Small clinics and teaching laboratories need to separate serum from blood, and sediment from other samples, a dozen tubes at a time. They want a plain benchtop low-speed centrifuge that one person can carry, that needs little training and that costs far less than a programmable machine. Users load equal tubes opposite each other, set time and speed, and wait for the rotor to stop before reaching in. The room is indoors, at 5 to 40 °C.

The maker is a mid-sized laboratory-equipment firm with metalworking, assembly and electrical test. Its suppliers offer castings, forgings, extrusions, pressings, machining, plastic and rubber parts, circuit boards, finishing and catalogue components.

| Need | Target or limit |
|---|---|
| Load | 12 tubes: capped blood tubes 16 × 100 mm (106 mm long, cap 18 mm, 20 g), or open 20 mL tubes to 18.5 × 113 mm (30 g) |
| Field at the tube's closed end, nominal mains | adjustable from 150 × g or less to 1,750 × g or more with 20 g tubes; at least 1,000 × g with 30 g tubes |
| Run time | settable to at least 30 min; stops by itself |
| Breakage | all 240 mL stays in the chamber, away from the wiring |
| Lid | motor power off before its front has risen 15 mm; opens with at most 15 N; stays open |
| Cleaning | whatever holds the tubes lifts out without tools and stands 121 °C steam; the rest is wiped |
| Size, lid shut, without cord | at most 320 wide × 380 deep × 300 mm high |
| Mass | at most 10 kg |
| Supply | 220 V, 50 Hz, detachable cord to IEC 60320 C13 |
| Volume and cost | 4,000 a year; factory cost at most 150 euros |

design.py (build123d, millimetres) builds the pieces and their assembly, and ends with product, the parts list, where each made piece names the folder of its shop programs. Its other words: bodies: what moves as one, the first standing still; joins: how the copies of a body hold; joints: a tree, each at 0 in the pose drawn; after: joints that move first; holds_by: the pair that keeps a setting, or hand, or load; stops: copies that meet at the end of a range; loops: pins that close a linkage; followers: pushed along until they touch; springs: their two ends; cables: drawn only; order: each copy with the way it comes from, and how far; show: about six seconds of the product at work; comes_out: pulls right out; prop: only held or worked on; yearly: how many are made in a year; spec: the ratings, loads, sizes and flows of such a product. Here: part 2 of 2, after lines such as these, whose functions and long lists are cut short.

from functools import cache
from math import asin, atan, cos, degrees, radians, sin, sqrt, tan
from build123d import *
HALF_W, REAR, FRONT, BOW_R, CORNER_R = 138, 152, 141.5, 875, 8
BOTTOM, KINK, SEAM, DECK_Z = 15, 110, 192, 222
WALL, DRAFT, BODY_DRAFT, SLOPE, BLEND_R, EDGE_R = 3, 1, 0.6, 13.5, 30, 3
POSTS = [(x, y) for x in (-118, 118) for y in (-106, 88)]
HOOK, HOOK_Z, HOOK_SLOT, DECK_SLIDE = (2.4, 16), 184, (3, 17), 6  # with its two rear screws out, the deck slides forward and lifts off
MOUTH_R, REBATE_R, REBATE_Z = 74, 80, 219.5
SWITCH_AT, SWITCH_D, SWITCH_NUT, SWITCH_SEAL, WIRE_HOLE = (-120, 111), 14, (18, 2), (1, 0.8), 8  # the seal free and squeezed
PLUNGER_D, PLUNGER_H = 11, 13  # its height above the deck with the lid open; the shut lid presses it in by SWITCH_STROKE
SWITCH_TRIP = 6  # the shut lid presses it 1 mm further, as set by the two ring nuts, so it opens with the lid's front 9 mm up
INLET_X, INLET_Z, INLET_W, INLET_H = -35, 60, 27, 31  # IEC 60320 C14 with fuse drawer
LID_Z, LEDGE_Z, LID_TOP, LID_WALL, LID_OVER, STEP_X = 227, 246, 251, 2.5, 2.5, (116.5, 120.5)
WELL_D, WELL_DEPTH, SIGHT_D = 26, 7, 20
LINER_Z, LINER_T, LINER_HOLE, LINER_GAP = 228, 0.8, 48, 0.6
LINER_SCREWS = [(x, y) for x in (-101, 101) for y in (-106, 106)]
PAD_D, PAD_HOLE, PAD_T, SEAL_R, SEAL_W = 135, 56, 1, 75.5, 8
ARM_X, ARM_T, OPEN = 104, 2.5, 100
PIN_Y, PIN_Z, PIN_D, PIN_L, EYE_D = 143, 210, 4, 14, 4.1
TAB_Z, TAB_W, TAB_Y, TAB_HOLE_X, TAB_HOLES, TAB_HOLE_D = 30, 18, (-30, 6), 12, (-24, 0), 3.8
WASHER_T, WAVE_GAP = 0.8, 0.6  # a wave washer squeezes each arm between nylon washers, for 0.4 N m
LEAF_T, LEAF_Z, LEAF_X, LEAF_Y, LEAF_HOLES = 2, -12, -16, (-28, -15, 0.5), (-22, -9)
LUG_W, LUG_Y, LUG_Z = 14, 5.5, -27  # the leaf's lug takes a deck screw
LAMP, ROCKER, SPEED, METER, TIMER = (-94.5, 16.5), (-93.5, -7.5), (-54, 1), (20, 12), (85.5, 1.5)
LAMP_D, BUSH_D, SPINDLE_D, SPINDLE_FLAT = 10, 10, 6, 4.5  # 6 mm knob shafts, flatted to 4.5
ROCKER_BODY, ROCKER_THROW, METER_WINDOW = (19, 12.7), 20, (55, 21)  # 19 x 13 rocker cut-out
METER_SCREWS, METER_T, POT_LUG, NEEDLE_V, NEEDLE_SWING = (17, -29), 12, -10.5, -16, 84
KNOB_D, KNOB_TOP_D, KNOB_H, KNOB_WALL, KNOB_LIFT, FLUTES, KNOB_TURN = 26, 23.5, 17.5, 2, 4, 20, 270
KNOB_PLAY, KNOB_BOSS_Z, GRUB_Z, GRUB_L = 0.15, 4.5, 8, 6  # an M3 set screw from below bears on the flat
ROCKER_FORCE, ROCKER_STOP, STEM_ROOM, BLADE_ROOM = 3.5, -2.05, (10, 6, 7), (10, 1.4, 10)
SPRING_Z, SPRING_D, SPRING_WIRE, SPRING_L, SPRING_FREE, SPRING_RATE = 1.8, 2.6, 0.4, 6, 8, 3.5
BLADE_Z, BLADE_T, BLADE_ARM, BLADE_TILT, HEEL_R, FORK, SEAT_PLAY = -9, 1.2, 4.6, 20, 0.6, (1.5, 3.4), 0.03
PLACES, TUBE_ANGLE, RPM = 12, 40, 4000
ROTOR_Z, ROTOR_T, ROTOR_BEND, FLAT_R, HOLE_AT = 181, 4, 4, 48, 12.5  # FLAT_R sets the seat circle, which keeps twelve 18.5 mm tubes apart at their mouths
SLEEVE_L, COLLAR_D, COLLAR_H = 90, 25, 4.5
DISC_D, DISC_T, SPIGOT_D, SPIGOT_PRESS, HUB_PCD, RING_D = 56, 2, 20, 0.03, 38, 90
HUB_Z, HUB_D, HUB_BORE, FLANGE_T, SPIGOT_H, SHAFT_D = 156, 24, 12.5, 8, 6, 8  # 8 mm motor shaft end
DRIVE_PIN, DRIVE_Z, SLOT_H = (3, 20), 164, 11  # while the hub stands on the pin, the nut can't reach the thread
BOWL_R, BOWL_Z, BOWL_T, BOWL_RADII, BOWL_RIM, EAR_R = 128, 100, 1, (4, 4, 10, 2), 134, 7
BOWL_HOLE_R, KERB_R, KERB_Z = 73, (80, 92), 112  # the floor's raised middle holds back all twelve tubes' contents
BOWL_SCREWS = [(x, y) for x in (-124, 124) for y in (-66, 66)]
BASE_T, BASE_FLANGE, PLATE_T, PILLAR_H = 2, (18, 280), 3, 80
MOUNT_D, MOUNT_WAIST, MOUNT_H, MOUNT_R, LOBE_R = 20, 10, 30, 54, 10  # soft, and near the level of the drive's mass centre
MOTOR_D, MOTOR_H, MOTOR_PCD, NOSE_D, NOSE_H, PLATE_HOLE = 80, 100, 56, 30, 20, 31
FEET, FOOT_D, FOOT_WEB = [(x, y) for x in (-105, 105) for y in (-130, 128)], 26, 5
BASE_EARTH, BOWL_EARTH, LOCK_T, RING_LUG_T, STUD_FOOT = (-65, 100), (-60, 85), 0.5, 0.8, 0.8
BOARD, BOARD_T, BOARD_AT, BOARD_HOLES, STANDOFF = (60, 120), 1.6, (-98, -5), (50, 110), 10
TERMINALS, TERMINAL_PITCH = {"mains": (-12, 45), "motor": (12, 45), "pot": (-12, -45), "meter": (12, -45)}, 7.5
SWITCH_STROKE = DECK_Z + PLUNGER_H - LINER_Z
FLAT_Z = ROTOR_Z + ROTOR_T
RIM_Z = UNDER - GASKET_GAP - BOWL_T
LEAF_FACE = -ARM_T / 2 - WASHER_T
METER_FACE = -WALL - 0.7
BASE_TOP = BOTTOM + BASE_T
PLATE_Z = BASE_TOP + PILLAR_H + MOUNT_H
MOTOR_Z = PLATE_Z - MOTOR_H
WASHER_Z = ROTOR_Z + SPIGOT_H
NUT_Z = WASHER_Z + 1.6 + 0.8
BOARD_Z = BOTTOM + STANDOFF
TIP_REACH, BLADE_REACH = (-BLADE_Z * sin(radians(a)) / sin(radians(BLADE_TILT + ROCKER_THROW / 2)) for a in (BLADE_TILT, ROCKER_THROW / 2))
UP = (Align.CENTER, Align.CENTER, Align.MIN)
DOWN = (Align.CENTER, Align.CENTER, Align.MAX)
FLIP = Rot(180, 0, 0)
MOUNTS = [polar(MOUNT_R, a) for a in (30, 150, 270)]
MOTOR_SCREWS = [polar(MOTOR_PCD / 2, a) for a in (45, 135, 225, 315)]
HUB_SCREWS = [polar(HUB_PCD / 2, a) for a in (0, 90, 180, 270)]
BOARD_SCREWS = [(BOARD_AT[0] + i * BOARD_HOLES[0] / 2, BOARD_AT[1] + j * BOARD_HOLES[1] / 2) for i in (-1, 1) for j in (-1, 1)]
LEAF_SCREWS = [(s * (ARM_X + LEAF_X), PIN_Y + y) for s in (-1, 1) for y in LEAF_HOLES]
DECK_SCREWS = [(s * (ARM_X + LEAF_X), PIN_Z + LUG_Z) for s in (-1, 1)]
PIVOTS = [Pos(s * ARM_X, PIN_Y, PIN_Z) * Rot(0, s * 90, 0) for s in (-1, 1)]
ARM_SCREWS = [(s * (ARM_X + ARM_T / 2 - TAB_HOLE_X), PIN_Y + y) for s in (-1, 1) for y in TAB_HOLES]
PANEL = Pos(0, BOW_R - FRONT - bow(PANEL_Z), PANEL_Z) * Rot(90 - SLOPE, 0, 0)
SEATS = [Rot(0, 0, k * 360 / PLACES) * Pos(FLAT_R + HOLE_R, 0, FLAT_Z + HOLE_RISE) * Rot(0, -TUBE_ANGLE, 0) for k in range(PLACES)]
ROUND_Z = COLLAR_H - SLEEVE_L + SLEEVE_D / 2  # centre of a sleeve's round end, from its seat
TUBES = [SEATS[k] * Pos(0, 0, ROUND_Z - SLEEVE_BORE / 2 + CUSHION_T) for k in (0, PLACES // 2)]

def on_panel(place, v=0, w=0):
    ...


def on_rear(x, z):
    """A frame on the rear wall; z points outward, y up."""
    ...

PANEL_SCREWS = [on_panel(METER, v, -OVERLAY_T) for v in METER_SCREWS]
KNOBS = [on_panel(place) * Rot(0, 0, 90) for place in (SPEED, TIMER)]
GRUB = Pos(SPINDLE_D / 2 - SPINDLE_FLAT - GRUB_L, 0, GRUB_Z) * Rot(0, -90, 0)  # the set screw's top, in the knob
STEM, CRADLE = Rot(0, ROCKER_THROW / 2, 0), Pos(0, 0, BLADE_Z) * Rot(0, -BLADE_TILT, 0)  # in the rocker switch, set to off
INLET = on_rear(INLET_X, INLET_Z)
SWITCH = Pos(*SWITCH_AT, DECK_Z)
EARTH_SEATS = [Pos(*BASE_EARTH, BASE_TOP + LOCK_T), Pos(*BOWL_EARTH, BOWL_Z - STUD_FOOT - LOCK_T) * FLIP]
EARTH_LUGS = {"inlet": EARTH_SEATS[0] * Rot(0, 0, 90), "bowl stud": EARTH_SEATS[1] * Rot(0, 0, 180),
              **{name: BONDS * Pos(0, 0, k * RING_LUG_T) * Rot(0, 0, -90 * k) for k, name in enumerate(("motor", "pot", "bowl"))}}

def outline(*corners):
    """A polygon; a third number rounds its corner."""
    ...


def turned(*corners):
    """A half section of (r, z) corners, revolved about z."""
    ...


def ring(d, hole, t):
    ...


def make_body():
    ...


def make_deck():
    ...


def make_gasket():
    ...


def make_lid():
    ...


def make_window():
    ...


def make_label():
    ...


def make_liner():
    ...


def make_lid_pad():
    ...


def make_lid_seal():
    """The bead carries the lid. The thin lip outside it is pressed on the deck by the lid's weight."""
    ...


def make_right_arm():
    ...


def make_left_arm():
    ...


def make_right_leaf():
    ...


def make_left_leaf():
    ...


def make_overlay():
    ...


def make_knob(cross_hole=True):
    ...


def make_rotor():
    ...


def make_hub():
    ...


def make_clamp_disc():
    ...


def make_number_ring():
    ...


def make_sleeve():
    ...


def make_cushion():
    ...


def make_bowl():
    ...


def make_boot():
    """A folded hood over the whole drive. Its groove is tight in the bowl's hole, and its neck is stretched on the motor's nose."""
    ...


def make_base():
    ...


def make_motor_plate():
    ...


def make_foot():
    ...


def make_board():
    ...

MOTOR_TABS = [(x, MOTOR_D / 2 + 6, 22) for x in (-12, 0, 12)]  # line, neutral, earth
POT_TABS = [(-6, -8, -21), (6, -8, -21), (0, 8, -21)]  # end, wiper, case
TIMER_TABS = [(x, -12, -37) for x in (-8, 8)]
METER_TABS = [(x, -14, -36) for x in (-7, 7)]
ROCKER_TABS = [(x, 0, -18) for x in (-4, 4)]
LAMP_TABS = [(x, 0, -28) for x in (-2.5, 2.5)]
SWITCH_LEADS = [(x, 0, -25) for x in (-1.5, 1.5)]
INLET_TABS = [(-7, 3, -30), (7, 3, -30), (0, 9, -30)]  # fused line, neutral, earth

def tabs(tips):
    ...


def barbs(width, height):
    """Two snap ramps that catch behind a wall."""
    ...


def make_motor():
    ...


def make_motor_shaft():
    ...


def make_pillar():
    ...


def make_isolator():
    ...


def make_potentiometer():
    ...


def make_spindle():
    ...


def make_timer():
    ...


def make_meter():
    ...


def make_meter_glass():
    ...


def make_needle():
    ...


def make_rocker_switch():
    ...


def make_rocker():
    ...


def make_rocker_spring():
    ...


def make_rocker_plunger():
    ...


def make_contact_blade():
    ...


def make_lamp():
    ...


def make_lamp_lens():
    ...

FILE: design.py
def make_lid_switch():
    bore, top = PLUNGER_D / 2 + 0.05, SWITCH_SEAL[1] + SWITCH_NUT[1]
    with BuildPart() as switch:
        add(turned((0, -21), (SWITCH_D / 2, -21), (SWITCH_D / 2, top), (bore, top), (bore, -17), (0, -17)))
        with Locations(SWITCH_LEADS):  # potted in
            Cylinder(1, 7, align=UP)
    return switch.part


def make_plunger():
    return turned((0, -8), (PLUNGER_D / 2, -8), (PLUNGER_D / 2, PLUNGER_H, 2), (0, PLUNGER_H))


def make_inlet():  # IEC 60320 C14: pins 4 x 2, 14 apart, earth 4 off and longer
    with BuildPart() as inlet:
        Box(INLET_W + 4, INLET_H + 4, 3, align=UP)
        Box(INLET_W, INLET_H, 23, align=DOWN)
        add([barbs(12, INLET_H), tabs(INLET_TABS)])
        extrude(Pos(0, 5, 3) * outline((-12.2, -8.2, 2), (12.2, -8.2, 2), (12.2, 3), (7, 8.2), (-7, 8.2), (-12.2, 3)), -17, mode=Mode.SUBTRACT)
        for x, y, length in ((-7, 3, 12), (7, 3, 12), (0, 7, 15)):
            with Locations((x, y, -14)):
                Box(2, 4, length, align=UP)
        with Locations((0, -10.5, 3)):  # fuse drawer
            Box(23, 8, 1, align=UP)
    return inlet.part


def make_ring_lug():
    with BuildPart() as lug:
        add(ring(8, 4.3, RING_LUG_T))
        with Locations((6, 0)):
            Box(6, 3, RING_LUG_T, align=UP)
        with Locations((11, 0, 2)):
            Cylinder(1.8, 8, rotation=(0, 90, 0))
    return lug.part


def make_weld_stud():
    return turned((0, 0), (2.75, 0), (2.75, STUD_FOOT), (2, STUD_FOOT), (2, 10), (0, 10))


def make_tube():  # 16x100 blood tube
    return turned((0, 0), (7.9, 0, 7.8), (7.9, 100), (7, 100), (7, 0.9, 6.9), (0, 0.9))


def make_tube_cap():
    return turned((0, 94), (7, 94), (7, 100), (7.9, 100), (7.9, 93), (9, 93), (9, 106, 1), (0, 106))


def make_screw(d, length, head, high):
    return turned((0, -length), (d / 2, -length), (d / 2, 0), (head / 2, 0), (head / 2, high, high / 2), (0, high))


def make_sunk_screw():
    return turned((0, -20), (1.5, -20), (1.5, -1.86), (3.36, 0), (0, 0))


def make_nut(d, flats, high):
    with BuildPart() as nut:
        with BuildSketch():
            RegularPolygon(flats / 2, 6, major_radius=False)
            Circle(d / 2, mode=Mode.SUBTRACT)
        extrude(amount=high)
    return nut.part


def make_lock_nut(d, flats, high, total):
    with BuildPart() as nut:
        add(make_nut(d, flats, high))
        add(ring(0.94 * flats, d, total))
    return nut.part


def make_dome_nut():
    with BuildPart() as nut:
        add(make_nut(SHAFT_D, 13, 6.4))
        add(turned((4, 6.4), (6.15, 6.4), (6.15, 16, 6), (0, 16), (0, 9.6), (4, 9.6)))
    return nut.part


def make_pin(d, length):
    return turned((0, 0), (d / 2, 0), (d / 2, length), (0, length))


if __name__ == "__main__":
    sleeve, cushion, knob, spindle, foot, isolator, tube = make_sleeve(), make_cushion(), make_knob(), make_spindle(), make_foot(), make_isolator(), make_tube()
    case_screw, lid_screw, m4_screw, m3_screw = make_screw(4.2, 16, 8, 3.5), make_screw(3.5, 9.5, 6.6, 2.9), make_screw(4, 10, 8, 3.1), make_screw(3, 6, 5.6, 2.4)
    sunk_screw, m6_nut, m4_nut, standoff, hinge_pin = make_sunk_screw(), make_lock_nut(6, 10, 5.2, 7), make_nut(4, 7, 3.2), ring(4.2, 3, STANDOFF), make_screw(PIN_D, PIN_L, 7, 4)
    lock_washer, m4_lock_nut, cap = ring(8, 4.3, LOCK_T), make_lock_nut(4, 7, 3.2, 5), make_tube_cap()
    deck_screw, m4_long, set_screw = make_screw(4, 12, 8, 3.1), make_screw(4, 16, 8, 3.1), make_pin(3, -GRUB_L)
    washer, wave_washer, pillar, lug = ring(9, 4.3, WASHER_T), ring(9, 4.3, 0.5), make_pillar(), make_ring_lug()
    m3_nut, m3_lock_nut, bush_nut, ring_nut = make_nut(3, 5.5, 2.4), make_lock_nut(3, 5.5, 2.4, 4), make_nut(BUSH_D, 16, 5), ring(SWITCH_NUT[0], SWITCH_D, SWITCH_NUT[1])
    assembly = Compound(children=[
        Pos() * make_body(),  # Body-1
        Pos() * make_deck(),  # Deck-1
        Pos(0, 0, BOTTOM) * make_base(),  # Base-1
        *[Pos(x, y, BOTTOM) * FLIP * case_screw for x, y in POSTS],  # Base screw
        *[Pos(x, on_rear(x, z - 4).position.Y, z) * Rot(-90, 0, 0) * deck_screw for x, z in DECK_SCREWS],  # Deck screw
        *[Pos(x, y) * foot for x, y in FEET],  # Foot
        *[Pos(x, y, BOTTOM - FOOT_WEB) * FLIP * washer for x, y in FEET],  # Foot washer
        *[Pos(x, y, BOTTOM - FOOT_WEB - WASHER_T) * FLIP * m4_long for x, y in FEET],  # Foot screw
        *[Pos(x, y, BASE_TOP) * m4_lock_nut for x, y in FEET],  # Foot nut
        Pos() * make_lid(),  # Lid-1
        Pos(0, 0, LID_TOP - WELL_DEPTH) * make_window(),  # Window-1
        Pos(0, 0, LID_TOP) * make_label(),  # Warning label-1
        Pos(0, 0, LINER_Z) * make_liner(),  # Liner-1
        *[Pos(x, y, LINER_Z) * FLIP * lid_screw for x, y in LINER_SCREWS],  # Liner screw
        Pos(0, 0, LINER_Z - PAD_T) * make_lid_pad(),  # Lid pad-1
        Pos(0, 0, REBATE_Z) * make_lid_seal(),  # Lid seal-1
        Pos(-ARM_X, PIN_Y, PIN_Z) * make_left_arm(),  # Left hinge arm-1
        Pos(ARM_X, PIN_Y, PIN_Z) * make_right_arm(),  # Right hinge arm-1
        *[Pos(x, y, PIN_Z + TAB_Z - ARM_T) * FLIP * lid_screw for x, y in ARM_SCREWS],  # Arm screw
        Pos(-ARM_X, PIN_Y, PIN_Z) * make_left_leaf(),  # Left hinge leaf-1
        Pos(ARM_X, PIN_Y, PIN_Z) * make_right_leaf(),  # Right hinge leaf-1
        *[Pos(x, y, PIN_Z + LEAF_Z - LEAF_T) * FLIP * lid_screw for x, y in LEAF_SCREWS],  # Leaf screw
        *[place * Pos(0, 0, LEAF_FACE - LEAF_T - WAVE_GAP) * FLIP * hinge_pin for place in PIVOTS],  # Hinge pin
        *[place * Pos(0, 0, LEAF_FACE - LEAF_T) * FLIP * wave_washer for place in PIVOTS],  # Wave washer
        *[place * Pos(0, 0, z) * washer for z in (LEAF_FACE, ARM_T / 2) for place in PIVOTS],  # Friction washer
        *[place * Pos(0, 0, ARM_T / 2 + WASHER_T) * m4_lock_nut for place in PIVOTS],  # Hinge nut
        SWITCH * make_lid_switch(),  # Lid switch-1
        SWITCH * Pos(0, 0, -SWITCH_STROKE) * make_plunger(),  # Lid switch plunger-1
        SWITCH * ring(SWITCH_NUT[0] - 1, SWITCH_D, SWITCH_SEAL[0]),  # Sealing washer-1
        *[SWITCH * Pos(0, 0, z) * ring_nut for z in (SWITCH_SEAL[1], -WALL - SWITCH_NUT[1])],  # Ring nut
        PANEL * make_overlay(),  # Overlay-1
        on_panel(LAMP) * make_lamp(),  # Lamp holder-1
        on_panel(LAMP) * make_lamp_lens(),  # Lamp-1
        on_panel(ROCKER) * make_rocker_switch(),  # Power switch-1
        on_panel(ROCKER) * make_rocker(),  # Power switch rocker-1
        on_panel(ROCKER) * STEM * Pos(0, 0, SPRING_Z - SPRING_L) * make_rocker_spring(),  # Power switch spring-1
        on_panel(ROCKER) * STEM * make_rocker_plunger(),  # Power switch plunger-1
        on_panel(ROCKER) * CRADLE * make_contact_blade(),  # Power switch contact blade-1
        on_panel(SPEED) * make_potentiometer(),  # Potentiometer-1
        KNOBS[0] * spindle,  # Potentiometer shaft-1
        on_panel(SPEED) * ring(20, 10.5, 2),  # Pot washer-1
        on_panel(SPEED, w=2) * bush_nut,  # Pot nut-1
        on_panel(TIMER) * make_timer(),  # Timer-1
        KNOBS[1] * spindle,  # Timer shaft-1
        on_panel(TIMER) * bush_nut,  # Timer nut-1
        *[place * Pos(0, 0, KNOB_LIFT) * knob for place in KNOBS],  # Knob
        *[place * Pos(0, 0, KNOB_LIFT) * GRUB * set_screw for place in KNOBS],  # Knob set screw
        on_panel(METER) * make_meter(),  # Meter-1
        on_panel(METER, w=METER_FACE) * make_meter_glass(),  # Meter cover-1
        on_panel(METER, NEEDLE_V, METER_FACE - 3) * Rot(0, 0, 90 + NEEDLE_SWING / 2) * make_needle(),  # Meter needle-1
        *[place * sunk_screw for place in PANEL_SCREWS],  # Panel screw
        *[on_panel(METER, v, -WALL - 0.01) * FLIP * m3_nut for v in METER_SCREWS],  # Panel nut
        *[on_panel(METER, v, METER_FACE - METER_T) * FLIP * m3_lock_nut for v in METER_SCREWS],  # Meter nut
        INLET * make_inlet(),  # Mains inlet-1
        Pos(*BOARD_AT, BOARD_Z) * make_board(),  # Speed board-1
        *[Pos(x, y, BOTTOM) * standoff for x, y in BOARD_SCREWS],  # Standoff
        *[Pos(x, y, BOARD_Z + BOARD_T) * m3_screw for x, y in BOARD_SCREWS],  # Board screw
        Pos(*BASE_EARTH, BOTTOM) * FLIP * make_screw(4, 20, 8, 3.1),  # Earth screw-1
        Pos(*BOWL_EARTH, BOWL_Z) * FLIP * make_weld_stud(),  # Earth stud-1
        *[place * FLIP * lock_washer for place in EARTH_SEATS],  # Earth lock washer
        *[place * lug for place in EARTH_LUGS.values()],  # Earth lug
        EARTH_SEATS[0] * Pos(0, 0, RING_LUG_T) * m4_nut,  # Earth nut-1
        *[EARTH_LUGS[name] * Pos(0, 0, RING_LUG_T) * m4_lock_nut for name in ("bowl", "bowl stud")],  # Earth lock nut
        *[Pos(x, y, BASE_TOP) * pillar for x, y in MOUNTS],  # Pillar
        *[Pos(x, y, PLATE_Z - MOUNT_H) * isolator for x, y in MOUNTS],  # Isolator
        *[Pos(x, y) * seat * m6_nut for seat in (Pos(0, 0, BOTTOM) * FLIP, Pos(0, 0, PLATE_Z + PLATE_T)) for x, y in MOUNTS],  # Isolator nut
        Pos(0, 0, PLATE_Z) * make_motor_plate(),  # Motor plate-1
        Pos(0, 0, MOTOR_Z) * make_motor(),  # Motor-1
        Pos(0, 0, MOTOR_Z) * make_motor_shaft(),  # Motor shaft-1
        *[Pos(x, y, PLATE_Z + PLATE_T) * lock_washer for x, y in MOTOR_SCREWS],  # Motor lock washer
        *[Pos(x, y, PLATE_Z + PLATE_T + LOCK_T) * m4_screw for x, y in MOTOR_SCREWS],  # Motor screw
        Pos(-DRIVE_PIN[1] / 2, 0, DRIVE_Z) * Rot(0, 90, 0) * make_pin(*DRIVE_PIN),  # Drive pin-1
        Pos() * make_bowl(),  # Bowl-1
        *[Pos(x, y, RIM_Z + BOWL_T) * lid_screw for x, y in BOWL_SCREWS],  # Bowl screw
        Pos(0, 0, RIM_Z + BOWL_T) * make_gasket(),  # Bowl gasket-1
        Pos(0, 0, KERB_Z) * make_boot(),  # Boot-1
        Pos(0, 0, HUB_Z) * make_hub(),  # Hub-1
        Pos() * make_rotor(),  # Rotor-1
        Pos(0, 0, FLAT_Z) * make_number_ring(),  # Number ring-1
        Pos(0, 0, FLAT_Z) * make_clamp_disc(),  # Clamp disc-1
        *[Pos(x, y, FLAT_Z + DISC_T) * lock_washer for x, y in HUB_SCREWS],  # Hub lock washer
        *[Pos(x, y, FLAT_Z + DISC_T + LOCK_T) * m4_long for x, y in HUB_SCREWS],  # Hub screw
        Pos(0, 0, WASHER_Z) * ring(16, 8.4, 1.6),  # Rotor washer-1
        Pos(0, 0, NUT_Z) * FLIP * ring(15, 8.4, 0.8),  # Rotor lock washer-1
        Pos(0, 0, NUT_Z) * make_dome_nut(),  # Rotor nut-1
        *[seat * sleeve for seat in SEATS],  # Sleeve
        *[seat * Pos(0, 0, ROUND_Z) * cushion for seat in SEATS],  # Cushion
        *[place * tube for place in TUBES],  # Tube
        *[place * cap for place in TUBES],  # Tube cap
    ])


def copies(name, count, first=1):
    return [f"{name}-{k}" for k in range(first, first + count)]


def at(place, point=(0, 0, 0)):
    return list((place * Pos(*point)).position)


def way(place, direction=(0, 0, 1)):
    return list(Vector(at(place, direction)) - place.position)


def made(folder, material, finish):
    return {"folder": folder, "material": material, "finish": finish}


def unit(name, finish, material, grams, *threads):
    return {"bought": name, "finish": finish, "material": material, "grams": grams, "threads": list(threads)}


def thread(male, d, pitch, x, y, z0, z1):
    return {"male": male, "d": d, "pitch": pitch, "from": [x, y, z0], "to": [x, y, z1]}


def put(names, direction=None, travel=30):
    names = [names] if isinstance(names, str) else names
    return {"put": names, "from": direction, "travel": travel} if direction else {"put": names}


def from_behind(names, place):
    return {"put": names, "path": [way(place, (0, 0, -30)), [0, 0, -120]]}


def turns(name, place, axis, travel, holds_by):
    return {"name": name, "type": "hinge", "on": "frame", "moves": name, "at": at(place), "axis": way(place, axis), "range": [0, travel], "holds_by": holds_by}


def tab(place, tip, direction=(0, 0, -1)):
    return at(place, tip), way(place, direction)


def terminal(name, pole):
    x, y = TERMINALS[name]
    return [BOARD_AT[0] + x + (pole - 0.5) * TERMINAL_PITCH, BOARD_AT[1] + y, BOARD_Z + BOARD_T], [0, 0, 1]


def under_switch(pole, z):
    return at(SWITCH, SWITCH_LEADS[pole])[:2] + [z]


def earth(name):
    return tab(EARTH_LUGS[name], (15, 0, 2), (1, 0, 0))


def lead(colour, start, end, *between):
    points = [["frame", *start], *[["frame", list(p), list(d)] for p, d in between], ["frame", end[0], [-v for v in end[1]]]]
    return {"d": 2, "finish": f"{colour} plastic", "through": points}


def act(name, joint, start, end, grip, place, by, curve, hold="Body-1"):
    return {"act": name, "joint": joint, "from": start, "to": end, "grip": grip, "at": place, "hold": hold, "by": by, "curve": curve, "source": "worked"}


Z, NZ, X, NX, Y, NY = [0, 0, 1], [0, 0, -1], [1, 0, 0], [-1, 0, 0], [0, 1, 0], [0, -1, 0]
GREY, BLACK, WHITE = "#80838c plastic", "black plastic", "white plastic"
MOTOR, POT, CLOCK = "series motor 220 V 135 W 4000 rpm with thermal fuse", "potentiometer 100k linear 2 W, M10 bush", "clockwork timer switch 60 min 250 V 15 A, M10 bush"
GAUGE, NEON = "moving-coil panel voltmeter 40 V 1 mA, 64 x 56", "neon indicator lamp 220 V 0.2 W"
POWER = f"rocker switch 250 V 6 A, {ROCKER_FORCE} N, with compression spring {SPRING_WIRE} x {SPRING_D}, free length {SPRING_FREE}, {SPRING_RATE} N/mm"
DOOR = f"sealed plunger door switch 250 V 5 A, normally open, M14 bush, pretravel {SWITCH_TRIP}, overtravel 3, potted leads"
SAMPLE = "blood tube 16x100 with cap, filled"
RESTING = [k for k in range(1, PLACES + 1) if k != 4]  # all sleeves and cushions lift out; only the fourth sleeve has a joint
MOTOR_AT = Pos(0, 0, MOTOR_Z)
STEM_AT, CLICK = on_panel(ROCKER) * STEM, ["Power switch plunger-1", "Power switch contact blade-1"]
LID_GRIP = [0, -FRONT - LID_OVER, LID_Z + 2]
LID_FORCE = [[0, 4], [30, 3.1], [60, 1.4], [80, 0], [OPEN, -1.4]]  # its weight, which passes over the pins at 80 degrees; the lip's push is left out
LID_DRAG, LID_RUBS = 2.8, [["Friction washer-1", "Left hinge arm-1"], ["Friction washer-2", "Right hinge arm-1"]]

product = {
    "name": "Benchtop low-speed centrifuge, 12 x 20 mL",
    "yearly": 4000,
    "pieces": {
        "Body": made("body", "ABS V0", "#f3e9dc plastic"),
        "Deck": made("deck", "ABS V0", GREY),
        "Lid": made("lid", "ABS", GREY),
        "Window": made("window", "PC", "clear"),
        "Warning label": made("label", "PET", "#d99a14 plastic"),
        "Liner": made("liner", "steel DC01", "white paint"),
        "Lid pad": made("lid_pad", "rubber EPDM", "black rubber"),
        "Lid seal": made("lid_seal", "rubber EPDM", "black rubber"),
        "Left hinge arm": made("left_arm", "stainless steel 304", "stainless steel"),
        "Right hinge arm": made("right_arm", "stainless steel 304", "stainless steel"),
        **{f"{side} hinge leaf": {**made(f"{side.lower()}_leaf", "stainless steel 304", "stainless steel"),
                                  "threads": [{"male": False, "d": 4, "pitch": 0.7, "from": [s * LEAF_X, LUG_Y, LUG_Z], "to": [s * LEAF_X, LUG_Y - LEAF_T, LUG_Z]}]}
           for side, s in (("Left", -1), ("Right", 1))},
        "Overlay": made("overlay", "PET", "#0596b0 plastic"),
        "Knob": made("knob", "ABS", "#b0aeab plastic"),
        "Base": made("base", "steel DC01", "zinc steel"),
        "Foot": made("foot", "rubber NR", "black rubber"),
        "Motor plate": made("motor_plate", "mild steel S235", "zinc steel"),
        "Bowl": made("bowl", "steel DC01", "black paint"),
        "Bowl gasket": made("gasket", "foam", "black rubber"),
        "Boot": made("boot", "rubber EPDM", "black rubber"),
        "Hub": made("hub", "aluminium 6061-T6", "aluminium"),
        "Rotor": made("rotor", "aluminium 7075-T6", "aluminium"),
        "Number ring": made("number_ring", "PET", BLACK),
        "Clamp disc": made("clamp_disc", "stainless steel 304", "stainless steel"),
        "Sleeve": made("sleeve", "PPSU", "#c9cccf plastic"),
        "Cushion": made("cushion", "rubber EPDM", "black rubber"),
        "Speed board": made("board", "FR4", "green plastic"),
        "Motor": unit(MOTOR, "zinc steel", "steel", 1850, *[thread(False, 4, 0.7, x, y, MOTOR_H, MOTOR_H - 10) for x, y in MOTOR_SCREWS]),
        "Motor shaft": unit(MOTOR, "steel", "steel", 110, thread(True, SHAFT_D, 1.25, 0, 0, ROTOR_Z - MOTOR_Z + 2, NUT_Z - MOTOR_Z + 8)),
        "Isolator": unit("waisted butyl rubber isolator 20 x 30, 40 Shore A, 7 N/mm, two M6 studs", "black rubber", "rubber", 18,
                         thread(True, 6, 1, 0, 0, 0, -10), thread(True, 6, 1, 0, 0, MOUNT_H, MOUNT_H + 10)),
        "Pillar": unit("hexagon spacer M6 x 80, male and female", "zinc steel", "steel", 54, thread(True, 6, 1, 0, 0, 0, -10), thread(False, 6, 1, 0, 0, PILLAR_H, PILLAR_H - 12)),
        "Potentiometer": unit(POT, "zinc steel", "steel", 20, thread(True, BUSH_D, 0.75, 0, 0, -WALL, 8)),
        "Potentiometer shaft": unit(POT, "aluminium", "aluminium", 3),
        "Timer": unit(CLOCK, BLACK, "PBT", 70, thread(True, BUSH_D, 0.75, 0, 0, -WALL, 8)),
        "Timer shaft": unit(CLOCK, "steel", "steel", 6),
        "Meter": unit(GAUGE, WHITE, "ABS", 50),
        "Meter cover": unit(GAUGE, "clear", "PC", 3),
        "Meter needle": unit(GAUGE, BLACK, "aluminium", 0.5),
        "Power switch": unit(POWER, "#a5a3a0 plastic", "PA6", 4),
        "Power switch rocker": unit(POWER, "#b5b3b0 plastic", "PA6", 1),
        "Power switch spring": unit(POWER, "steel", "spring steel", 0.06),
        "Power switch plunger": unit(POWER, WHITE, "PBT-GF30 V0", 0.05),
        "Power switch contact blade": unit(POWER, "brass", "brass C260", 0.15),
        "Lid switch": unit(DOOR, WHITE, "PA6", 5, thread(True, SWITCH_D, 0.75, 0, 0, SWITCH_SEAL[1] + SWITCH_NUT[1], -21)),
        "Lid switch plunger": unit(DOOR, WHITE, "PA6", 1),
        "Ring nut": unit("knurled ring nut M14x0.75", WHITE, "PA6", 0.3, thread(False, SWITCH_D, 0.75, 0, 0, 0, SWITCH_NUT[1])),
        "Sealing washer": unit("silicone sealing washer 14 x 17 x 1", WHITE, "silicone", 0.1),
        "Lamp holder": unit(NEON, "#e4eedd plastic", "PA6", 3),
        "Lamp": unit(NEON, "#6b3a16 plastic", "PC", 1),
        "Mains inlet": unit("IEC C14 mains inlet 250 V 10 A with fuse 5 x 20 T2A", BLACK, "PA6", 18),
        "Earth stud": unit("weld stud ISO 13918 PT M4x10", "steel", "steel", 1, thread(True, 4, 0.7, 0, 0, STUD_FOOT, 10)),
        "Earth lug": unit("crimp ring terminal DIN 46234 4-1", "zinc steel", "copper", 0.8),
        **{f"{name} lock washer": unit(f"toothed lock washer DIN 6798 A {size}", "zinc steel", "steel", grams)
           for name, size, grams in (("Earth", "M4", 0.1), ("Motor", "M4", 0.1), ("Hub", "M4", 0.1), ("Rotor", "M8", 0.7))},
        "Tube": {**unit(SAMPLE, "clear", "PET", 18), "prop": True},
        "Tube cap": {**unit(SAMPLE, "#b3202a plastic", "HDPE", 2), "prop": True},
        **{name: {"bought": size} for size, names in {
            "TAPPING 4.2x16": ["Base screw"], "TAPPING 3.5x9.5": ["Liner screw", "Arm screw", "Leaf screw", "Bowl screw"],
            "ISO7045 M4x10": ["Motor screw"], "ISO7045 M4x12": ["Deck screw"], "ISO7045 M4x16": ["Foot screw", "Hub screw"], "ISO7045 M4x20": ["Earth screw"],
            "ISO7045 M3x6": ["Board screw"], "ISO4026 M3x6": ["Knob set screw"], "ISO7089 M4": ["Foot washer"],
            "ISO4762 M4x14": ["Hinge pin"], "DIN137 M4": ["Wave washer"], "NYLON M4": ["Friction washer"],
            "ISO10511 M3": ["Meter nut"], "ISO10511 M4": ["Foot nut", "Earth lock nut", "Hinge nut"], "ISO7040 M6": ["Isolator nut"],
            "ISO10642 M3x20": ["Panel screw"], "ISO4032 M3": ["Panel nut"], "ISO4032 M4": ["Earth nut"],
            "ISO4035 M10x0.75": ["Pot nut", "Timer nut"], "ISO7089 M10": ["Pot washer"], "DIN1587 M8": ["Rotor nut"], "ISO7089 M8": ["Rotor washer"],
            "ISO2338 3x20": ["Drive pin"], "STANDOFF M3x10": ["Standoff"]}.items() for name in names},
    },
    "bodies": {
        "frame": ["Body-1"],
        "lid": ["Lid-1", "Window-1", "Warning label-1", "Liner-1", "Lid pad-1", "Lid seal-1", "Left hinge arm-1", "Right hinge arm-1",
                *copies("Liner screw", 4), *copies("Arm screw", 4)],
        "rotor": ["Motor shaft-1", "Drive pin-1", "Hub-1", "Rotor-1", "Number ring-1", "Clamp disc-1", "Rotor washer-1", "Rotor lock washer-1",
                  *copies("Hub screw", 4), *copies("Hub lock washer", 4), *[f"{name}-{k}" for name in ("Sleeve", "Cushion") for k in RESTING]],
        "rotor nut": ["Rotor nut-1"], "sleeve": ["Sleeve-4", "Cushion-4"],
        "tube 1": ["Tube-1", "Tube cap-1"], "tube 2": ["Tube-2", "Tube cap-2"],
        "speed": ["Potentiometer shaft-1", "Knob-1", "Knob set screw-1"], "time": ["Timer shaft-1", "Knob-2", "Knob set screw-2"],
        "power": ["Power switch rocker-1", "Power switch spring-1"], "needle": ["Meter needle-1"], "plunger": ["Lid switch plunger-1"],
        "power plunger": ["Power switch plunger-1"], "power contact": ["Power switch contact blade-1"],
    },
    "joins": [
        ["Window-1", "Lid-1", "glue"], ["Warning label-1", "Lid-1", "glue"], ["Lid pad-1", "Liner-1", "glue"], ["Lid seal-1", "Liner-1", "glue"],
        ["Overlay-1", "Body-1", "glue"], ["Number ring-1", "Rotor-1", "glue"], ["Bowl gasket-1", "Bowl-1", "glue"],  # films, pad and gasket are self-adhesive
        ["Meter cover-1", "Meter-1", "glue"],  # it comes fixed on the bought meter
        ["Drive pin-1", "Motor shaft-1", "press"], ["Hub-1", "Rotor-1", "press"],
        *[[name, "Base-1", "press"] for name in copies("Standoff", 4)],
        *[[name, "Body-1", "snap"] for name in ("Lamp holder-1", "Power switch-1", "Mains inlet-1")],
        ["Boot-1", "Bowl-1", "snap"], ["Earth stud-1", "Bowl-1", "weld"],  # a stud weld, which leaves the floor whole
        *[[f"Sleeve-{k}", "Rotor-1", "rests"] for k in RESTING],
        *[[f"Cushion-{k}", f"Sleeve-{k}", "rests"] for k in range(1, PLACES + 1)],
    ],

    "joints": [
        {"name": "lid", "type": "hinge", "on": "frame", "moves": "lid", "at": [0, PIN_Y, PIN_Z], "axis": NX, "range": [0, OPEN], "holds_by": LID_RUBS[0]},
        {"name": "rotor", "type": "hinge", "on": "frame", "moves": "rotor", "at": [0, 0, HUB_Z], "axis": Z},  # with the sleeves out and the nut off, the rotor also lifts out through the mouth
        *[{"name": f"tube {k}", "type": "slide", "on": "rotor", "moves": f"tube {k}", "at": at(place), "axis": way(place), "range": [0, SLEEVE_L], "comes_out": True, "holds_by": "hand", "after": {"lid": OPEN}}
          for k, place in enumerate(TUBES, 1)],
        {"name": "sleeve", "type": "slide", "on": "rotor", "moves": "sleeve", "at": at(SEATS[3]), "axis": way(SEATS[3]), "range": [0, SLEEVE_L], "comes_out": True, "holds_by": "hand", "after": {"lid": OPEN}},
        {"name": "rotor nut", "type": "screw", "on": "rotor", "moves": "rotor nut", "at": [0, 0, NUT_Z], "axis": Z, "pitch": 1.25, "range": [0, 2400], "comes_out": True, "after": {"lid": OPEN}},
        turns("speed", on_panel(SPEED), NZ, KNOB_TURN, ["Potentiometer-1", "Potentiometer shaft-1"]),
        turns("time", on_panel(TIMER), NZ, KNOB_TURN, ["Timer-1", "Timer shaft-1"]),  # the clockwork doesn't hold it but runs it back in up to 60 minutes
        turns("power", on_panel(ROCKER), NY, ROCKER_THROW, CLICK),
        {"name": "power plunger", "type": "slide", "on": "power", "moves": "power plunger", "at": at(STEM_AT), "axis": way(STEM_AT), "range": [0, 0.3]},
        turns("power contact", on_panel(ROCKER) * CRADLE, Y, 2 * BLADE_TILT, CLICK),
        turns("needle", on_panel(METER, NEEDLE_V, METER_FACE - 3), NZ, NEEDLE_SWING, "load"),  # the motor's voltage moves it against a hairspring
        {"name": "plunger", "type": "slide", "on": "frame", "moves": "plunger", "at": at(SWITCH), "axis": Z, "range": [0, SWITCH_STROKE]},
    ],
    "stops": [{"joint": "lid", "at": 0, "between": ["Lid seal-1", "Deck-1"]}, {"joint": "lid", "at": OPEN, "between": ["Right hinge arm-1", "Deck-1"]},
              {"joint": "tube 1", "at": 0, "between": ["Tube-1", "Cushion-1"]}, {"joint": "tube 2", "at": 0, "between": ["Tube-2", "Cushion-7"]},
              {"joint": "sleeve", "at": 0, "between": ["Sleeve-4", "Rotor-1"]},
              *[{"joint": "power", "at": a, "between": ["Power switch contact blade-1", "Power switch-1"]} for a in (0, ROCKER_THROW)]],
    "loops": [{"between": ["power plunger", "power contact"], "at": at(STEM_AT, (0, 0, -TIP_REACH)), "axis": way(STEM_AT, Y)}],  # the spring keeps the ball nose seated in the fork
    "followers": [{"joint": "plunger", "between": ["Lid switch plunger-1", "Liner-1"], "toward": 1}],
    "springs": [{"copy": "Power switch spring-1", "from": ["power", at(STEM_AT, (0, 0, SPRING_Z))], "to": ["power plunger", at(STEM_AT, (0, 0, SPRING_Z - SPRING_L))]}],
    "cables": [  # live: fuse, rocker, lid switch, timer, triac, motor; the lid switch's leads hang slack enough to lay the deck aside; receptacles aren't drawn
        lead("brown", tab(INLET, INLET_TABS[0]), tab(on_panel(ROCKER), ROCKER_TABS[0]), ((-95, 0, 80), NY)),
        lead("brown", tab(on_panel(ROCKER), ROCKER_TABS[1]), tab(SWITCH, SWITCH_LEADS[0]), ((-94, 0, 84), Y), ((-96, 92, 70), NZ), ((-108, 110, 32), NX), *[(under_switch(0, z), Z) for z in (90, 180)]),
        lead("brown", tab(SWITCH, SWITCH_LEADS[1]), tab(on_panel(TIMER), TIMER_TABS[0]),
             *[(under_switch(1, z), NZ) for z in (180, 90)], ((-106, 114, 36), X), ((-90, 92, 70), Z), ((-86, 0, 88), NY), ((0, -84, 85), X)),
        lead("brown", tab(on_panel(TIMER), TIMER_TABS[1]), terminal("mains", 0), ((0, -72, 75), NX), ((-100, -10, 70), Y)),
        lead("blue", tab(INLET, INLET_TABS[1]), terminal("mains", 1)),
        lead("brown", terminal("motor", 1), tab(MOTOR_AT, MOTOR_TABS[0], Y), ((-74, 50, 56), Y), ((-35, 66, 52), X)),
        lead("blue", terminal("motor", 0), tab(MOTOR_AT, MOTOR_TABS[1], Y), ((-82, 50, 60), Y), ((-30, 74, 57), X)),
        lead("brown", tab(on_panel(ROCKER), ROCKER_TABS[1]), tab(on_panel(LAMP), LAMP_TABS[1])),
        lead("blue", tab(on_panel(LAMP), LAMP_TABS[0]), terminal("mains", 1), ((-104, -10, 76), Y)),
        *[lead("yellow", tab(on_panel(SPEED), POT_TABS[k]), terminal("pot", k)) for k in (0, 1)],
        *[lead(colour, tab(on_panel(METER), METER_TABS[k]), terminal("meter", k), ((-40, -85 + 4 * k, 58), NX)) for k, colour in enumerate(("black", "red"))],
        lead("green-yellow", tab(INLET, INLET_TABS[2]), earth("inlet"), ((-62, 128, 40), NZ)),
        lead("green-yellow", earth("motor"), tab(MOTOR_AT, MOTOR_TABS[2], Y)),
        lead("green-yellow", earth("bowl"), earth("bowl stud")),
        lead("green-yellow", earth("pot"), tab(on_panel(SPEED), POT_TABS[2]), ((-62, 50, 80), NY), ((-62, -60, 80), NY)),
    ],
    "order": [
        put("Base-1"), put(copies("Standoff", 4), NZ), *[put(copies(name, 4), NZ) for name in ("Foot", "Foot washer", "Foot screw")], put(copies("Foot nut", 4), Z),
        put("Earth screw-1", NZ), *[put(name, Z) for name in ("Earth lock washer-1", "Earth lug-1", "Earth nut-1", *copies("Earth lug", 3, 3), "Earth lock nut-1")],
        put("Speed board-1", Z), put(copies("Board screw", 4), Z),
        put(copies("Pillar", 3), Z), put(copies("Isolator nut", 3), NZ), put(copies("Isolator", 3), Z),
        {"group": "drive", "steps": [put(["Motor-1", "Motor shaft-1"]), put("Drive pin-1", X, 60), put("Motor plate-1", Z, 80),
                                     put(copies("Motor lock washer", 4), Z, 80), put(copies("Motor screw", 4), Z, 80)]},
        put("@drive", Z, 120), put(copies("Isolator nut", 3, 4), Z, 80),
        {"group": "case", "steps": [
            put("Body-1"), put(copies("Panel screw", 2), way(on_panel(METER))),
            *[from_behind(names, on_panel(METER)) for names in (copies("Panel nut", 2), ["Meter-1", "Meter cover-1", "Meter needle-1"], copies("Meter nut", 2))],
            put("Overlay-1", way(PANEL), 40), from_behind(["Timer-1", "Timer shaft-1"], on_panel(TIMER)), from_behind(["Potentiometer-1", "Potentiometer shaft-1"], on_panel(SPEED)),
            *[put(name, way(on_panel(SPEED)), 40) for name in ("Pot washer-1", "Pot nut-1", "Knob-1")], *[put(name, way(on_panel(TIMER)), 40) for name in ("Timer nut-1", "Knob-2")],
            *[put(f"Knob set screw-{k}", way(place * GRUB), 60) for k, place in enumerate(KNOBS, 1)],
            put(["Power switch-1", "Power switch rocker-1", "Power switch spring-1", *CLICK], way(on_panel(ROCKER)), 50), put(["Lamp holder-1", "Lamp-1"], way(on_panel(LAMP)), 60),
            put("Mains inlet-1", way(INLET), 40)]},
        put("@case", Z, 200), put(copies("Base screw", 4), NZ),
        {"group": "bowl", "steps": [put("Bowl-1"), *[put(name, NZ) for name in ("Earth stud-1", "Earth lock washer-2", "Earth lug-2", "Earth lock nut-2")], put("Boot-1", Z, 120)]},
        put("@bowl", Z, 140), put(copies("Bowl screw", 4), Z), put("Bowl gasket-1", Z),
        {"group": "head", "steps": [put("Hub-1"), put("Rotor-1", Z, 80), put("Number ring-1", Z), put("Clamp disc-1", Z),
                                    put(copies("Hub lock washer", 4), Z), put(copies("Hub screw", 4), Z, 40)]},
        put("@head", Z, 100), put("Rotor washer-1", Z), put("Rotor lock washer-1", Z), put("Rotor nut-1", Z),
        *[put(f"{name}-{k}", way(seat), 130) for k, seat in enumerate(SEATS, 1) for name in ("Sleeve", "Cushion")],
        *[put([f"Tube-{k}", f"Tube cap-{k}"], way(place), 130) for k, place in enumerate(TUBES, 1)],
        {"group": "top", "steps": [
            put("Deck-1"), put(["Left hinge leaf-1", "Right hinge leaf-1"], NZ, 40), put(copies("Leaf screw", 4), NZ, 40),
            {"group": "switch", "steps": [put(["Lid switch-1", "Lid switch plunger-1"]), put("Ring nut-1", Z), put("Sealing washer-1", NZ)]}, put("@switch", Z), put("Ring nut-2", NZ, 50),
            {"group": "cover", "steps": [
                put("Lid-1"), put("Window-1", Z), put("Warning label-1", Z), put(["Left hinge arm-1", "Right hinge arm-1"], NZ), put(copies("Arm screw", 4), NZ, 80),
                {"put": ["Liner-1"], "path": [[0, 0, -2.5], [0, -35, 0], [0, 0, -70]]}, put(copies("Liner screw", 4), NZ, 70), put("Lid pad-1", NZ, 70), put("Lid seal-1", NZ, 70)]},
            put("@cover", Z, 70),
            put(copies("Friction washer", 4), NZ, 50),
            *[{"put": [f"{name}-{k}"], "path": [way(place, (0, 0, out)), [0, 0, -50]]} for name, out in (("Wave washer", -25), ("Hinge pin", -35), ("Hinge nut", 10)) for k, place in enumerate(PIVOTS, 1)]]},
        {"put": ["@top"], "path": [[0, -DECK_SLIDE, 0], [0, 0, 80]]}, put(copies("Deck screw", 2), Y),
    ],
    "show": [
        {"move": {"lid": OPEN}, "seconds": 1}, {"move": {"tube 1": 70}, "seconds": 0.5}, {"move": {"tube 1": 0}, "seconds": 0.5},
        {"move": {"rotor": 180}, "seconds": 0.7}, {"move": {"lid": 0}, "seconds": 0.8},
        {"move": {"power": ROCKER_THROW}, "light": True, "seconds": 0.3}, {"move": {"time": 135}, "seconds": 0.5},
        {"move": {"speed": KNOB_TURN, "needle": NEEDLE_SWING, "rotor": 1260}, "seconds": 1}, {"move": {"rotor": 3600, "time": 120}, "seconds": 1, "steady": True},
    ],
    "spec": {
        "size": [281, 332, 251], "grams": 7780, "volts": 220, "watts": 135, "rpm": RPM, "rcf": 2100,  # at the sleeves' ends: radius 116, and at most 120 at speed
        "mates": [],
        "wetted": ["Sleeve-1", "Cushion-1"], "meets": ["water", "ethanol", "autoclave"], "range_c": [5, 121],
        "acts": [
            act("open lid", "lid", 0, OPEN, "Lid-1", LID_GRIP, LID_RUBS, [[a, LID_DRAG + f] for a, f in LID_FORCE]),
            act("rotor fix", "rotor nut", 360, 0, "Rotor nut-1", [0, 0, NUT_Z + 3], [["Rotor nut-1", "Rotor lock washer-1"]], [[360, 10], [30, 10], [0, 2500]], "Rotor-1"),  # the last of it takes a 13 mm socket
            act("seat sleeve", "sleeve", SLEEVE_L, 0, "Sleeve-4", at(SEATS[3], (0, COLLAR_D / 2 - 1, COLLAR_H)), [["Sleeve-4", "Rotor-1"]], [[SLEEVE_L, -0.05], [0, -0.05]], "Rotor-1"),
            act("tube into hole", "tube 1", SLEEVE_L, 0, "Tube cap-1", at(TUBES[0], (0, 0, 106)), [["Tube-1", "Sleeve-1"]], [[SLEEVE_L, -0.1], [0, -0.1]], "Rotor-1"),
            act("turn rotor to the opposite place", "rotor", 0, 180, "Rotor nut-1", [0, 0, NUT_Z + 3], ["brush and bearing drag"], [[0, 20], [5, 15], [180, 15]]),
            act("close lid", "lid", OPEN, 0, "Lid-1", LID_GRIP, LID_RUBS, [[a, LID_DRAG - f] for a, f in LID_FORCE[::-1]]),
            act("key press", "power", 0, ROCKER_THROW, "Power switch rocker-1", at(on_panel(ROCKER), (-6, 0, 5)), ["Power switch spring-1", CLICK], [[0, ROCKER_FORCE], [5, 2], [10, 0.4], [15, -1.1], [19.5, -2.6], [ROCKER_THROW, 3]]),
            act("wind timer", "time", 0, KNOB_TURN, "Knob-2", at(on_panel(TIMER, w=14)), ["bought timer's clockwork spring"], [[0, 100], [15, 140], [KNOB_TURN, 220]]),
            act("set speed", "speed", 0, KNOB_TURN, "Knob-1", at(on_panel(SPEED, w=14)), ["grease"], [[0, 20], [5, 15], [KNOB_TURN, 15]]),
            act("tube from hole", "tube 1", 0, SLEEVE_L, "Tube cap-1", at(TUBES[0], (0, 0, 100)), [["Tube-1", "Sleeve-1"]], [[0, 0.2], [SLEEVE_L, 0.2]], "Rotor-1"),
        ],
    },
}
